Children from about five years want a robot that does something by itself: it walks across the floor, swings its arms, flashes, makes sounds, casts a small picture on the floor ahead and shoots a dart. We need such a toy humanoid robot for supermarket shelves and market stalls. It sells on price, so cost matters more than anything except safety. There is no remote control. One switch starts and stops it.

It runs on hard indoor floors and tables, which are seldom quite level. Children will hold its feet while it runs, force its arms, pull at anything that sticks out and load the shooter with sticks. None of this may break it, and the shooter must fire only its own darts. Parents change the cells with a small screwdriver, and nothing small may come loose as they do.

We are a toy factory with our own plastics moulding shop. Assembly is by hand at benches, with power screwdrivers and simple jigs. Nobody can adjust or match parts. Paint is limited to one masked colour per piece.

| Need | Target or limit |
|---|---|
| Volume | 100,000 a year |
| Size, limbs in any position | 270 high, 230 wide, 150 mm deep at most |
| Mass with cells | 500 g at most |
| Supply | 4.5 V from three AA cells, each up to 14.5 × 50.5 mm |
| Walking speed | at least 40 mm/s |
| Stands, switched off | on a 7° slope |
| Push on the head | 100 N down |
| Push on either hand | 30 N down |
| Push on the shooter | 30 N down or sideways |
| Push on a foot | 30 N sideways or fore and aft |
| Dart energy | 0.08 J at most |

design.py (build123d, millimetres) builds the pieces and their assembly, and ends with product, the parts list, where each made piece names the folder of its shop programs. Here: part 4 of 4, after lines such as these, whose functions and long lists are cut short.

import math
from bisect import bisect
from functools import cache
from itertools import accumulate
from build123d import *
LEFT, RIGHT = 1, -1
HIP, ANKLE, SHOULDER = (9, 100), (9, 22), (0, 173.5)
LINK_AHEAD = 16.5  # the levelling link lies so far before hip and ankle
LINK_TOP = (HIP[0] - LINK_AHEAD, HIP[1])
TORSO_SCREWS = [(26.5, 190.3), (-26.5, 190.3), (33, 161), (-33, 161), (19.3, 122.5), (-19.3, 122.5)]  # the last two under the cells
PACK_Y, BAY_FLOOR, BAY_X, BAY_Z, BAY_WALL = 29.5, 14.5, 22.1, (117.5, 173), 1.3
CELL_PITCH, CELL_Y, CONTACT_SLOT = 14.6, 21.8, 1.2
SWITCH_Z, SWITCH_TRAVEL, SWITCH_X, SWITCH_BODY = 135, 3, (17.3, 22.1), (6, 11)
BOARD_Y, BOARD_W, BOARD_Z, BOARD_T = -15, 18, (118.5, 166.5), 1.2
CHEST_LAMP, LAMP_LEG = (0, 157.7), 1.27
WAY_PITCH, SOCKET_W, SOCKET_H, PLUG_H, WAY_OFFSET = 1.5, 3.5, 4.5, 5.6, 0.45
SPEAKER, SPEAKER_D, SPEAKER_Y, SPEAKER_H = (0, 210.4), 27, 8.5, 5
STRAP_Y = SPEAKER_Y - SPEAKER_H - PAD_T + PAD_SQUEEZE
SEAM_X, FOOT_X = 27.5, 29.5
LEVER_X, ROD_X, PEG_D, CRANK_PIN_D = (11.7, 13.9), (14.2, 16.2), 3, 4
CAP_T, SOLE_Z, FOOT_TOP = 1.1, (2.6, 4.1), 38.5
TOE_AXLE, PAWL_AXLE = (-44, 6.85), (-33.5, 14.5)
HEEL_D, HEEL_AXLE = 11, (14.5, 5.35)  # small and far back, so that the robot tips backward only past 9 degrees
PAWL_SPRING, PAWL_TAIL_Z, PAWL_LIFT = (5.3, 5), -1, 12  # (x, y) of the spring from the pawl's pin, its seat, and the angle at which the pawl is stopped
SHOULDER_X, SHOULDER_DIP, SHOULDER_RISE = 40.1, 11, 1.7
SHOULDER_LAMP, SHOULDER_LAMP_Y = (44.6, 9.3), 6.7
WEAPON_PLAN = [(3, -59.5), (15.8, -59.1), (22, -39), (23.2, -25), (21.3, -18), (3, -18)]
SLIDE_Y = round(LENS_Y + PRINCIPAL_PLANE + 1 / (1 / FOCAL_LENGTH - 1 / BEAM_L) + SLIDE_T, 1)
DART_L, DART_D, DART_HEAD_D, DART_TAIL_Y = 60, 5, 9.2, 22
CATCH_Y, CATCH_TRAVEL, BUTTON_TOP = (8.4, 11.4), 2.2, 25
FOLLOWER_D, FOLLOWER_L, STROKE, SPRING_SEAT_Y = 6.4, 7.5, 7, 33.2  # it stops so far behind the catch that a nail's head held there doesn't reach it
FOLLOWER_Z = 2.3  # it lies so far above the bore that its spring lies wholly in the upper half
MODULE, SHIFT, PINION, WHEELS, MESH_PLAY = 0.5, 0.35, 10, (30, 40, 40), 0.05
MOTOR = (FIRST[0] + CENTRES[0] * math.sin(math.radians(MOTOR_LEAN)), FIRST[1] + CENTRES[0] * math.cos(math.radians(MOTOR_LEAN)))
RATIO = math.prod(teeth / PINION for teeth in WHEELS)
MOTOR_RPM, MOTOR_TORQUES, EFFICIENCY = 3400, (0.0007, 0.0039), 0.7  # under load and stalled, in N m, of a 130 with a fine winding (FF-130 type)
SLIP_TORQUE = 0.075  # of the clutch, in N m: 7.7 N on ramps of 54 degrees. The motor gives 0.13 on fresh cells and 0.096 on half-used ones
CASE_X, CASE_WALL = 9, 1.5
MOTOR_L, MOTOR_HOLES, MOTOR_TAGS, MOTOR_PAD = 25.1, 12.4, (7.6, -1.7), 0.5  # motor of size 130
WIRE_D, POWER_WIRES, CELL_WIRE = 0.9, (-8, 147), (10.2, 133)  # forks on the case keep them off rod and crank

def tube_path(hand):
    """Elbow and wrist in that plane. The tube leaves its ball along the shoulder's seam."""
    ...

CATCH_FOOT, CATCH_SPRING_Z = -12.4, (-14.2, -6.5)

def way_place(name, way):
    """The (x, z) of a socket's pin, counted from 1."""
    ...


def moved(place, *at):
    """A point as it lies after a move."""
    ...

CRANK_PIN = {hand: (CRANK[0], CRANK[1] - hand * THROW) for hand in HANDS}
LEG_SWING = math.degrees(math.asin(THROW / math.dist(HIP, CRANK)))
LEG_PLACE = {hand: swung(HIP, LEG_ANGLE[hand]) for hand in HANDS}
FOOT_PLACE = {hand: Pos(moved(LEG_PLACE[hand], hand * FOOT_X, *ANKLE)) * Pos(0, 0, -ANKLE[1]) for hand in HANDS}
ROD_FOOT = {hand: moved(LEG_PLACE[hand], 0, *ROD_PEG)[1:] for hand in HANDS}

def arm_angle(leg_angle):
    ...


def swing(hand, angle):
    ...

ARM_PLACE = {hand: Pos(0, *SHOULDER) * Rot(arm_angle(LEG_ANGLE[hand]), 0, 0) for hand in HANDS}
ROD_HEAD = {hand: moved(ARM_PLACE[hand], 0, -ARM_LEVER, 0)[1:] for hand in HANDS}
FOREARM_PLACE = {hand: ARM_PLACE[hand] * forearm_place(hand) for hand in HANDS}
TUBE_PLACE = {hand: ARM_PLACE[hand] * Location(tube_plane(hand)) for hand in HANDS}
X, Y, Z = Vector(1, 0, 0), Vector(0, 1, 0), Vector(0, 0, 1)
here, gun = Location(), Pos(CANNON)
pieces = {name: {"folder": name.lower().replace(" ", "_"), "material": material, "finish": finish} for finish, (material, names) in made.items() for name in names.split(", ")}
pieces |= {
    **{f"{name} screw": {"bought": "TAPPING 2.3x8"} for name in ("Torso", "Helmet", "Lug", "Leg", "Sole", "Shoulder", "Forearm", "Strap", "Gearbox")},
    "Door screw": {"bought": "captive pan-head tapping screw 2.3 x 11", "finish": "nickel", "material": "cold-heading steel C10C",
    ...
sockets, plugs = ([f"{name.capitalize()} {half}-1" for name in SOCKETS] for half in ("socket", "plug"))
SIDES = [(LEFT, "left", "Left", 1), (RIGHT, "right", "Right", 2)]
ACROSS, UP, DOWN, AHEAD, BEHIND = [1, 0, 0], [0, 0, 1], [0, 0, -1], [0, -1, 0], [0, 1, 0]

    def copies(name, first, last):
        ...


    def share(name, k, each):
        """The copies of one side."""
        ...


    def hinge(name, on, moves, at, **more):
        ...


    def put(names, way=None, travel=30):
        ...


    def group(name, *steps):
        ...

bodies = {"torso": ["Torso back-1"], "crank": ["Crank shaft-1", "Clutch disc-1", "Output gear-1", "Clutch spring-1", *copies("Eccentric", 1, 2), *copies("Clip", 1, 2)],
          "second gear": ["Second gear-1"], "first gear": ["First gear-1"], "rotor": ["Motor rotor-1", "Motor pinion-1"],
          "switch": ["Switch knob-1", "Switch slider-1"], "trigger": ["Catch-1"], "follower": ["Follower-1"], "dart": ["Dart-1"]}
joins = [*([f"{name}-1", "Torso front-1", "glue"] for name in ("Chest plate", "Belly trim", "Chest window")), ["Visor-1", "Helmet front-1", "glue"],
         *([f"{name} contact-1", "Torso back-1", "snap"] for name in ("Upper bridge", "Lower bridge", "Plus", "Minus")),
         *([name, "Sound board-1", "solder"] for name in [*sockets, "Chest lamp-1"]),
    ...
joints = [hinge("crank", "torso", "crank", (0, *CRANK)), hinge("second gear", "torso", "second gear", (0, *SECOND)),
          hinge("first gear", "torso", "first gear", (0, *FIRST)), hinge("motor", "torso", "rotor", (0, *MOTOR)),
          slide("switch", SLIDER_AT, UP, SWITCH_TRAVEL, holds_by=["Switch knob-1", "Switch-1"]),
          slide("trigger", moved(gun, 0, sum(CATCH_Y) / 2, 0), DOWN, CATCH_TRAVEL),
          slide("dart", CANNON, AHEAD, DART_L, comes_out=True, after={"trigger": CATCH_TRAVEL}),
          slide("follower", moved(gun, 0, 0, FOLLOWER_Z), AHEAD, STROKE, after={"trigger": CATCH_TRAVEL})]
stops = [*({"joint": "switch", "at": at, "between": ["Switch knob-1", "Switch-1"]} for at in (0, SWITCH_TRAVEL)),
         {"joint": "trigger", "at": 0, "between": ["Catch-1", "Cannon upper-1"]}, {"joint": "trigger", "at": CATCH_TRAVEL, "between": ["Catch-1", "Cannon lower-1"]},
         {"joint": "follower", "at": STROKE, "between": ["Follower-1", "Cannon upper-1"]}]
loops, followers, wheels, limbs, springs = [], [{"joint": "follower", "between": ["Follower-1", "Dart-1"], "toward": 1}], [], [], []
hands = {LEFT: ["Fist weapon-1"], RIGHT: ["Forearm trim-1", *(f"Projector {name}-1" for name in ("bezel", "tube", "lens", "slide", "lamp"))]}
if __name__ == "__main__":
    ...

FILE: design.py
    for hand, side, Side, k in SIDES:
        foot, arm, outward = FOOT_PLACE[hand], Plane(ARM_PLACE[hand]), X * hand
        rod_x, pins = hand * sum(ROD_X) / 2, share("Foot pin", k, 4)
        bodies |= {f"{side} leg": [f"{Side} leg inner-1", f"{Side} leg outer-1", *share("Leg screw", k, 2)], f"{side} link": [f"Levelling link-{k}"], f"{side} rod": [f"Arm rod-{k}"],
                   f"{side} foot": [f"Sole-{k}", f"Foot upper-{k}", f"Instep insert-{k}", f"Pawl spring-{k}", *share("Sole screw", k, 2), *pins],
                   f"{side} toe wheel": [f"Ratchet wheel-{k}", f"Tyre-{k}"], f"{side} heel wheel": [f"Idler wheel-{k}", f"Heel tyre-{k}", f"Heel spring-{k}"], f"{side} pawl": [f"Pawl-{k}"],
                   f"{side} arm": [*(f"{Side} {name}-1" for name in ("shoulder front", "shoulder back", "shoulder insert", "tube upper", "tube lower", "forearm outer", "forearm inner")),
                                   f"Arm lever-{k}", f"Arm bush-{k}", f"Shoulder lamp-{k}", *share("Shoulder screw", k, 2), *share("Forearm screw", k, 2), *hands[hand]]}
        joins += [[f"Instep insert-{k}", f"Foot upper-{k}", "glue"], *([name, f"Sole-{k}", "press"] for name in pins), [f"{Side} shoulder insert-1", f"{Side} shoulder front-1", "glue"],
                  [f"{Side} tube upper-1", f"{Side} tube lower-1", "glue"], *([name, f"{Side} shoulder back-1", "glue"] for name in (f"{Side} tube upper-1", f"{Side} tube lower-1", f"Shoulder lamp-{k}")),
                  [f"Arm bush-{k}", f"Arm lever-{k}", "press"], [f"Tyre-{k}", f"Ratchet wheel-{k}", "press"], [f"Heel tyre-{k}", f"Idler wheel-{k}", "press"]]
        joints += [hinge(f"{side} hip", "torso", f"{side} leg", (hand * SEAM_X, *HIP), range=swing(hand, lambda leg: leg)),
                   hinge(f"{side} ankle", f"{side} leg", f"{side} foot", moved(foot, 0, 0, ANKLE[1]), range=swing(hand, lambda leg: -leg)),
                   hinge(f"{side} shoulder", "torso", f"{side} arm", (hand * SHOULDER_X, *SHOULDER), range=swing(hand, arm_angle)),
                   hinge(f"{side} link", "torso", f"{side} link", (hand * FOOT_X, *LINK_TOP)), hinge(f"{side} rod", f"{side} leg", f"{side} rod", (rod_x, *ROD_FOOT[hand])),
                   hinge(f"{side} toe wheel", f"{side} foot", f"{side} toe wheel", moved(foot, 0, *TOE_AXLE)), hinge(f"{side} heel wheel", f"{side} foot", f"{side} heel wheel", moved(foot, 0, *HEEL_AXLE)),
                   hinge(f"{side} pawl", f"{side} foot", f"{side} pawl", moved(foot, 0, *PAWL_AXLE), range=[-PAWL_LIFT, 2])]
        loops += [{"between": [f"{side} leg", "crank"], "type": "slot", "at": [hand * sum(LEVER_X) / 2, *CRANK_PIN[hand]], "axis": ACROSS,
                   "along": list((Vector(0, *CRANK_PIN[hand]) - Vector(0, *HIP)).normalized())},
                  {"between": [f"{side} link", f"{side} foot"], "at": moved(foot, 0, -LINK_AHEAD, ANKLE[1]), "axis": ACROSS},
                  {"between": [f"{side} rod", f"{side} arm"], "at": [rod_x, *ROD_HEAD[hand]], "axis": ACROSS}]
        followers.append({"joint": f"{side} pawl", "between": [f"Pawl-{k}", f"Ratchet wheel-{k}"], "toward": 1})
        stops.append({"joint": f"{side} pawl", "at": -PAWL_LIFT, "between": [f"Pawl-{k}", f"Sole-{k}"]})
        under_tail = PAWL_SPRING[0], PAWL_AXLE[0] + PAWL_SPRING[1]
        springs.append({"copy": f"Pawl spring-{k}", "from": [f"{side} foot", moved(foot, *under_tail, SOLE_Z[1])], "to": [f"{side} pawl", moved(foot, *under_tail, PAWL_AXLE[1] + PAWL_TAIL_Z)]})
        wheels += [[f"{side} toe wheel", f"Tyre-{k}"], [f"{side} heel wheel", f"Heel tyre-{k}"]]
        across = Plane(FOREARM_PLACE[hand]).x_dir * hand
        limbs += [group(f"{side} toe wheel", put(f"Ratchet wheel-{k}"), put(f"Tyre-{k}", -X)),
                  group(f"{side} heel wheel", put(f"Idler wheel-{k}"), put(f"Heel tyre-{k}", -X), put(f"Heel spring-{k}", X)),
                  group(f"{side} foot", put(f"Sole-{k}"), put([f"@{side} toe wheel", f"@{side} heel wheel", f"Pawl spring-{k}"], UP), put([f"Pawl-{k}", f"Levelling link-{k}"], UP), put(pins, outward),
                        put(f"Foot upper-{k}", Plane(LEG_PLACE[hand]).z_dir, 105), put(share("Sole screw", k, 2), DOWN), put(f"Instep insert-{k}", UP, 105)),
                  group(f"{side} leg", put(f"{Side} leg outer-1"), put(f"@{side} foot", -outward, 60), put(f"{Side} leg inner-1", -outward, 60), put(share("Leg screw", k, 2), -outward)),
                  group(f"{side} tube", put(f"{Side} tube lower-1"), put(f"{Side} tube upper-1", Plane(TUBE_PLACE[hand]).z_dir * hand)),
                  group(f"{side} forearm", put(f"{Side} forearm outer-1"), put(f"@{side} tube", -across, 50),
                        put("Fist weapon-1", across) if hand == LEFT else put(["@projector", "Forearm trim-1"], -across),
                        put(f"{Side} forearm inner-1", -across, 50), put(share("Forearm screw", k, 2), -across)),
                  group(f"{side} shoulder front", put(f"{Side} shoulder front-1"), put(f"{Side} shoulder insert-1", arm.y_dir)),
                  group(f"{side} lever", put(f"Arm lever-{k}"), put(f"Arm bush-{k}", outward)),
                  group(f"{side} arm", put(f"{Side} shoulder back-1"), put(f"Shoulder lamp-{k}", -arm.y_dir), put([f"@{side} forearm", f"@{side} lever"], -arm.y_dir, 50), put(f"@{side} shoulder front", -arm.y_dir, 40),
                        put(share("Shoulder screw", k, 2), arm.y_dir))]
    beam = -Plane(FOREARM_PLACE[RIGHT]).y_dir
    order = [group("projector", put("Projector tube-1"), put("Projector slide-1", beam), put("Projector lens-1", beam), put("Projector bezel-1", beam), put("Projector lamp-1", -beam)),
             *limbs,
             group("clutch", put("Crank shaft-1"), put("Clip-1", UP), *(put(f"{name}-1", X) for name in ("Clutch spring", "Output gear", "Clutch disc")), put("Clip-2", UP)),
             group("board", put("Sound board-1"), put([*sockets, "Chest lamp-1"], AHEAD)),
             group("gearbox", put("Gearbox right-1"), put(["Hip axle-1", "Link dowel-1"], X, 50), put(["Motor-1", "Motor rotor-1"], -X), put(copies("Motor screw", 1, 2), X),
                   put(["Motor pinion-1", "First gear pin-1", "Second gear pin-1"], X), put("@clutch", X), put("Eccentric-2", -X), *(put(name, X) for name in ("First gear-1", "Second gear-1", "@board")),
                   put("Gearbox left-1", X, 40), put(copies("Gearbox screw", 1, 3), -X), put("Eccentric-1", X)),
             group("chassis", put("@gearbox"), *(step for hand, side, _, k in SIDES for step in (put(f"@{side} leg", X * hand, 40), put(f"Hip screw-{k}", X * hand)))),
             group("face", put("Helmet front-1"), put("Visor-1", BEHIND)),
             group("strap", put("Speaker strap-1"), put("Speaker pad-1", BEHIND)),
             group("head", put("Helmet back-1"), put("Speaker-1", AHEAD), put("@strap", AHEAD), put(copies("Strap screw", 1, 2), AHEAD), put("Visor lamp-1", AHEAD),
                   put("@face", AHEAD), put("Helmet screw-1", BEHIND)),
             group("chest", put("Torso front-1"), put(["Chest plate-1", "Belly trim-1"], AHEAD), put("Chest window-1", BEHIND, 40)),
             group("plunger", put("Follower-1"), put("Launch spring-1", BEHIND)),
             # The cannon is filled upside down, and the latched dart holds the plunger while the lower half is cemented on
             group("cannon", put("Cannon upper-1"), put("Muzzle-1", DOWN), put("Catch-1", DOWN, 40), put("Dart-1", AHEAD, 50) | {"aside": {"Catch-1": [0, 0, -CATCH_TRAVEL]}},
                   put(["@plunger", "Catch spring-1"], DOWN), put("Cannon lower-1", DOWN)),
             # The rest is laid into the back half, which lies open in a nest. All plugs go in from above, before the chest, which carries no wire
             put("Torso back-1"), put([f"{name} contact-1" for name in ("Upper bridge", "Lower bridge", "Plus", "Minus")], BEHIND),
             put(["Switch-1", "Switch knob-1"], AHEAD), put("Switch slider-1", AHEAD), put("@chassis", AHEAD, 70), put(copies("Lug screw", 1, 2), AHEAD),
             *(step for hand, side, _, k in SIDES for step in (put(f"@{side} arm", AHEAD, 50), {"put": [f"Arm rod-{k}"], "path": [[hand * 2.6, 0, 0], [0, -40, 0]]})),
             put(["@head", "Cannon cradle-1"], AHEAD, 50), put(plugs, AHEAD), put("@chest", AHEAD, 90), put(copies("Torso screw", 1, len(TORSO_SCREWS)), BEHIND, 40), put(copies("Cell", 1, 3), BEHIND),
             {"put": ["Battery door-1"], "path": [[0, 0, -1.6], [0, 20, 0]]}, put("Door screw-1", BEHIND), put("@cannon", BEHIND, 60), put(copies("Dart", 2, 3), UP)]

    # Electrics. One rail: 4.5 V from three AA cells, 0.3 A walking and 0.65 A with the motor stalled at the sound's peaks. Every wire is 0.9 across (1.4 A), and each lead ends in a keyed plug (1 A) on the board.
    # Power lead: cells -> MOSFET against reversed cells -> resettable fuse 0.75 A -> slide switch, the only stop -> rail.
    # Motor lead (0.5 A stalled): from the rail; diode and capacitor on the board. A held leg slips the clutch, and the motor runs on. No brake, encoder or sensor.
    # Head lead, up the neck: speaker 32 ohm (0.21 W at most) from the bridge amplifier behind the voice chip, and visor lamp (8 mA) from the chip. Chest lamp: on the board, likewise.
    # Arm leads, through the arm levers: shoulder lamps (4 mA each) from the chip; on the right also the projector lamp (14 mA), on through the arm tube, from the rail through a resistor.
    plug_top, bend = BOARD_Y - BOARD_T - PLUG_H, 3.5

    def wire(colour, name, way, route):
        """From a way of a plug, through places (body, point, direction)."""
        x, z = way_place(name, way)
        places = [("torso", (x, plug_top, z), AHEAD), *route]
        return {"d": WIRE_D, "finish": f"{colour} plastic", "through": [[body, [round(v, 2) for v in at], [round(v, 3) for v in Vector(to).normalized()]] for body, at, to in places]}

    def fixed(*places):
        return [("torso", at, way) for at, way in places]

    def arm_wire(colour, hand, way, lane, end):
        """Up before the board, back over the gearbox and out through the lever."""
        side, arm = "left arm" if hand == LEFT else "right arm", Plane(ARM_PLACE[hand])
        x, z, y, high = hand * (5.5 + lane), way_place(side, way)[1], 0.55 if lane < 2 else -0.55, 0.55 if lane % 2 else -0.55
        over = fixed(((x, plug_top - bend, z + bend + 0.4), UP), ((x, plug_top - bend, SHOULDER[1] - 5), UP), *(((x, at, SHOULDER[1] + high), BEHIND) for at in (plug_top + 1, -5)))
        bore = [(arm.from_local_coords((hand * at, y, high)), X * hand) for at in (LEVER_X[0] + 1, SHOULDER_X)]
        return wire(colour, side, way, [*over, *((side, *place) for place in (*bore, *end))])

    def shoulder_end(hand, leg):
        arm, (x, z), y = Plane(ARM_PLACE[hand]), SHOULDER_LAMP, SHOULDER_LAMP_Y + 3
        return [(arm.from_local_coords((hand * (x + leg * aside), *at)), way) for aside, at, way in ((0.47, (y - 4.5, 0.8), arm.y_dir), (0.47, (y, z - 4), arm.z_dir), (0.55, (y, z), arm.z_dir))]

    def projector_end(leg):
        arm, tube, forearm = (Plane(place[RIGHT]) for place in (ARM_PLACE, TUBE_PLACE, FOREARM_PLACE))
        elbow, wrist = tube_path(RIGHT)
        along, beside = tube.from_local_coords(elbow.normalized()) - tube.origin, tube.z_dir * leg * 0.55
        return [*((arm.from_local_coords(at) + beside, way) for at, way in (((-44, -1, 4.5), arm.z_dir), ((-47.8, -0.5, 12.3), -X))), (tube.origin - along * 15 + beside, along),
                (tube.origin + beside, along), (tube.from_local_coords(wrist) + beside, beam), (forearm.from_local_coords((leg * LAMP_LEG, SLIDE_Y + 14.5, 0)), beam)]

    def power_wire(colour, way, aside, high, *route):
        """Round the board's edge and through the first fork."""
        (x, z), (fork_y, fork_z) = way_place("power", way), POWER_WIRES
        forked = [((CASE_X + 1.1 + aside * 0.47, fork_y + y, fork_z + high * 0.47), BEHIND) for y in (-1.5, 1.5)]
        return wire(colour, "power", way, fixed(((x + 2.9, plug_top - 2.9, z), X), ((x + 5.8, plug_top, z), BEHIND), *forked, *route))

    def motor_wire(colour, way, *route):
        x, z = way_place("motor", way)
        return wire(colour, "motor", way, fixed(((x - bend, plug_top - bend, z), -X), ((tag_x, -12, z), BEHIND), *route))

    def head_wire(colour, way, *route):
        x, z = way_place("head", way)
        return wire(colour, "head", way, fixed(((x, plug_top - bend, z + bend), UP), ((x, -14, 179), (0, 1, 0.4)), *route))

    tag_x, tag_y, tag_z = -CASE_WALL - MOTOR_L - 1.3, *MOTOR_TAGS
    cables = [power_wire("red", 1, 1, 1, ((10.3, -2.5, 153), UP), ((10.3, -2.5, 166.5), UP), ((6.5, -2.5, 170.2), -X), ((-2, -2.5, 170.2), -X), ((-7.5, 4, 171.5), BEHIND), ((1.2 - CELL_PITCH, 10.2, BAY_Z[1] - 0.3), -X)),
              power_wire("black", 3, -1, 1, ((10, 3, 147), (0, 1, -0.2)), *(((10.5, CELL_WIRE[0], CELL_WIRE[1] + z), DOWN) for z in (3, -4)), ((CELL_PITCH, 10.2, BAY_Z[0] + 0.45), DOWN)),
              *(power_wire("yellow", way, aside, -1, ((11 + aside / 2, -2.8, z + 4.4), DOWN), ((SWITCH_X[0] - 2, -0.6, z), (1, 0.6, 0))) for way, aside, z in ((5, 1, SWITCH_Z + 3), (6, -1, SWITCH_Z))),
              motor_wire("red", 1, ((tag_x, MOTOR[0] + tag_y - 4.5, MOTOR[1] - 6), BEHIND), ((tag_x, MOTOR[0] + tag_y, MOTOR[1] + tag_z - 0.9), UP)),
              motor_wire("black", 2, ((tag_x, MOTOR[0] - tag_y, MOTOR[1] - tag_z - 0.9), UP)),
              *(head_wire("white", way, ((leg * 2.5, 0, 190), UP), ((leg * 2.5, SPEAKER_Y - 2.4, SPEAKER[1] - 10), BEHIND)) for way, leg in ((1, -1), (2, 1))),
              *(head_wire(colour, way, ((leg * 0.6 + 2, -4, 190), UP), *(((leg * LAMP_LEG, STRAP_Y - 5, z), UP) for z in (203, SPEAKER[1] - 0.25))) for colour, way, leg in (("red", 4, -1), ("black", 5, 1))),
              arm_wire("red", LEFT, 1, 1, shoulder_end(LEFT, -1)), arm_wire("black", LEFT, 3, 0, shoulder_end(LEFT, 1)),
              arm_wire("red", RIGHT, 4, 1, shoulder_end(RIGHT, -1)), arm_wire("black", RIGHT, 3, 0, shoulder_end(RIGHT, 1)),
              arm_wire("red", RIGHT, 2, 2, projector_end(-1)), arm_wire("black", RIGHT, 1, 3, projector_end(1))]
    rated, peak = (min(round(torque * RATIO * EFFICIENCY, 3), SLIP_TORQUE) for torque in MOTOR_TORQUES)
    stride = 4 * (HIP[1] - ANKLE[1]) * math.sin(math.radians(LEG_SWING))  # a turn of the crank
    product = {
        "name": "Toy humanoid shooting robot", "yearly": 100000, "pieces": pieces, "bodies": bodies, "joins": joins, "joints": joints, "stops": stops, "loops": loops, "followers": followers,
        "couples": [{"follows": follows, "drive": drive, "ratio": -teeth / PINION, "between": between} for follows, drive, teeth, between in (
            ("second gear", "crank", WHEELS[2], ["Second gear-1", "Output gear-1"]), ("first gear", "second gear", WHEELS[1], ["First gear-1", "Second gear-1"]), ("motor", "first gear", WHEELS[0], ["Motor pinion-1", "First gear-1"]))],
        "drives": [{"joint": "crank", "by": ["Motor-1", "Motor rotor-1"], "rated": rated, "peak": peak, "speed": round(MOTOR_RPM * 6 / RATIO)}],
        # The hands grip nothing: the only payload is the dart
        "tools": [{"on": "Projector bezel-1", "at": moved(FOREARM_PLACE[RIGHT], 0, -51, 0), "payload_kg": 0}, {"on": "Fist weapon-1", "at": moved(FOREARM_PLACE[LEFT], 10, WEAPON_PLAN[0][1], 0), "payload_kg": 0}],
        "rolls": {"along": AHEAD, "wheels": wheels},
        "springs": [*springs, {"copy": "Launch spring-1", "from": ["torso", moved(gun, 0, SPRING_SEAT_Y, FOLLOWER_Z)], "to": ["follower", moved(gun, 0, DART_TAIL_Y + 1.3, FOLLOWER_Z)]},
                    {"copy": "Catch spring-1", "from": ["torso", moved(gun, 0, sum(CATCH_Y) / 2, CATCH_SPRING_Z[0])], "to": ["trigger", moved(gun, 0, sum(CATCH_Y) / 2, CATCH_SPRING_Z[1])]}],
        "cables": cables, "order": order,
        "beside": copies("Dart", 2, 3),
        "show": [{"move": {"switch": SWITCH_TRAVEL}, "seconds": 0.4}, {"light": True, "seconds": 0.3}, {"move": {"crank": 4 * 360, "roll": round(4 * stride)}, "seconds": 3.4, "steady": True},
                 {"move": {"trigger": CATCH_TRAVEL}, "seconds": 0.5}, {"move": {"dart": DART_L}, "seconds": 0.5}, {"move": {"switch": 0}, "seconds": 0.5}],
        "spec": {"size": [None, None, 245], "grams": 320 + 3 * 23, "volts": 4.5,  # 320 g net, and three cells
                 "loads": [{"on": "Helmet front-1", "newtons": 100, "way": DOWN}, *({"on": name, "newtons": 30, "way": DOWN} for name in ("Fist weapon-1", "Projector bezel-1", "Cannon upper-1")),
                           {"on": "Cannon upper-1", "newtons": 30, "way": [-1, 0, 0]}, {"on": "Foot upper-1", "newtons": 30, "way": ACROSS}],  # a child's hand
                 "work": [{"drive": "crank", "by": "motor", "out": "left hip", "travel": round(2 * LEG_SWING), "newtons": 40, "rated": round(1000 * rated)}]}}
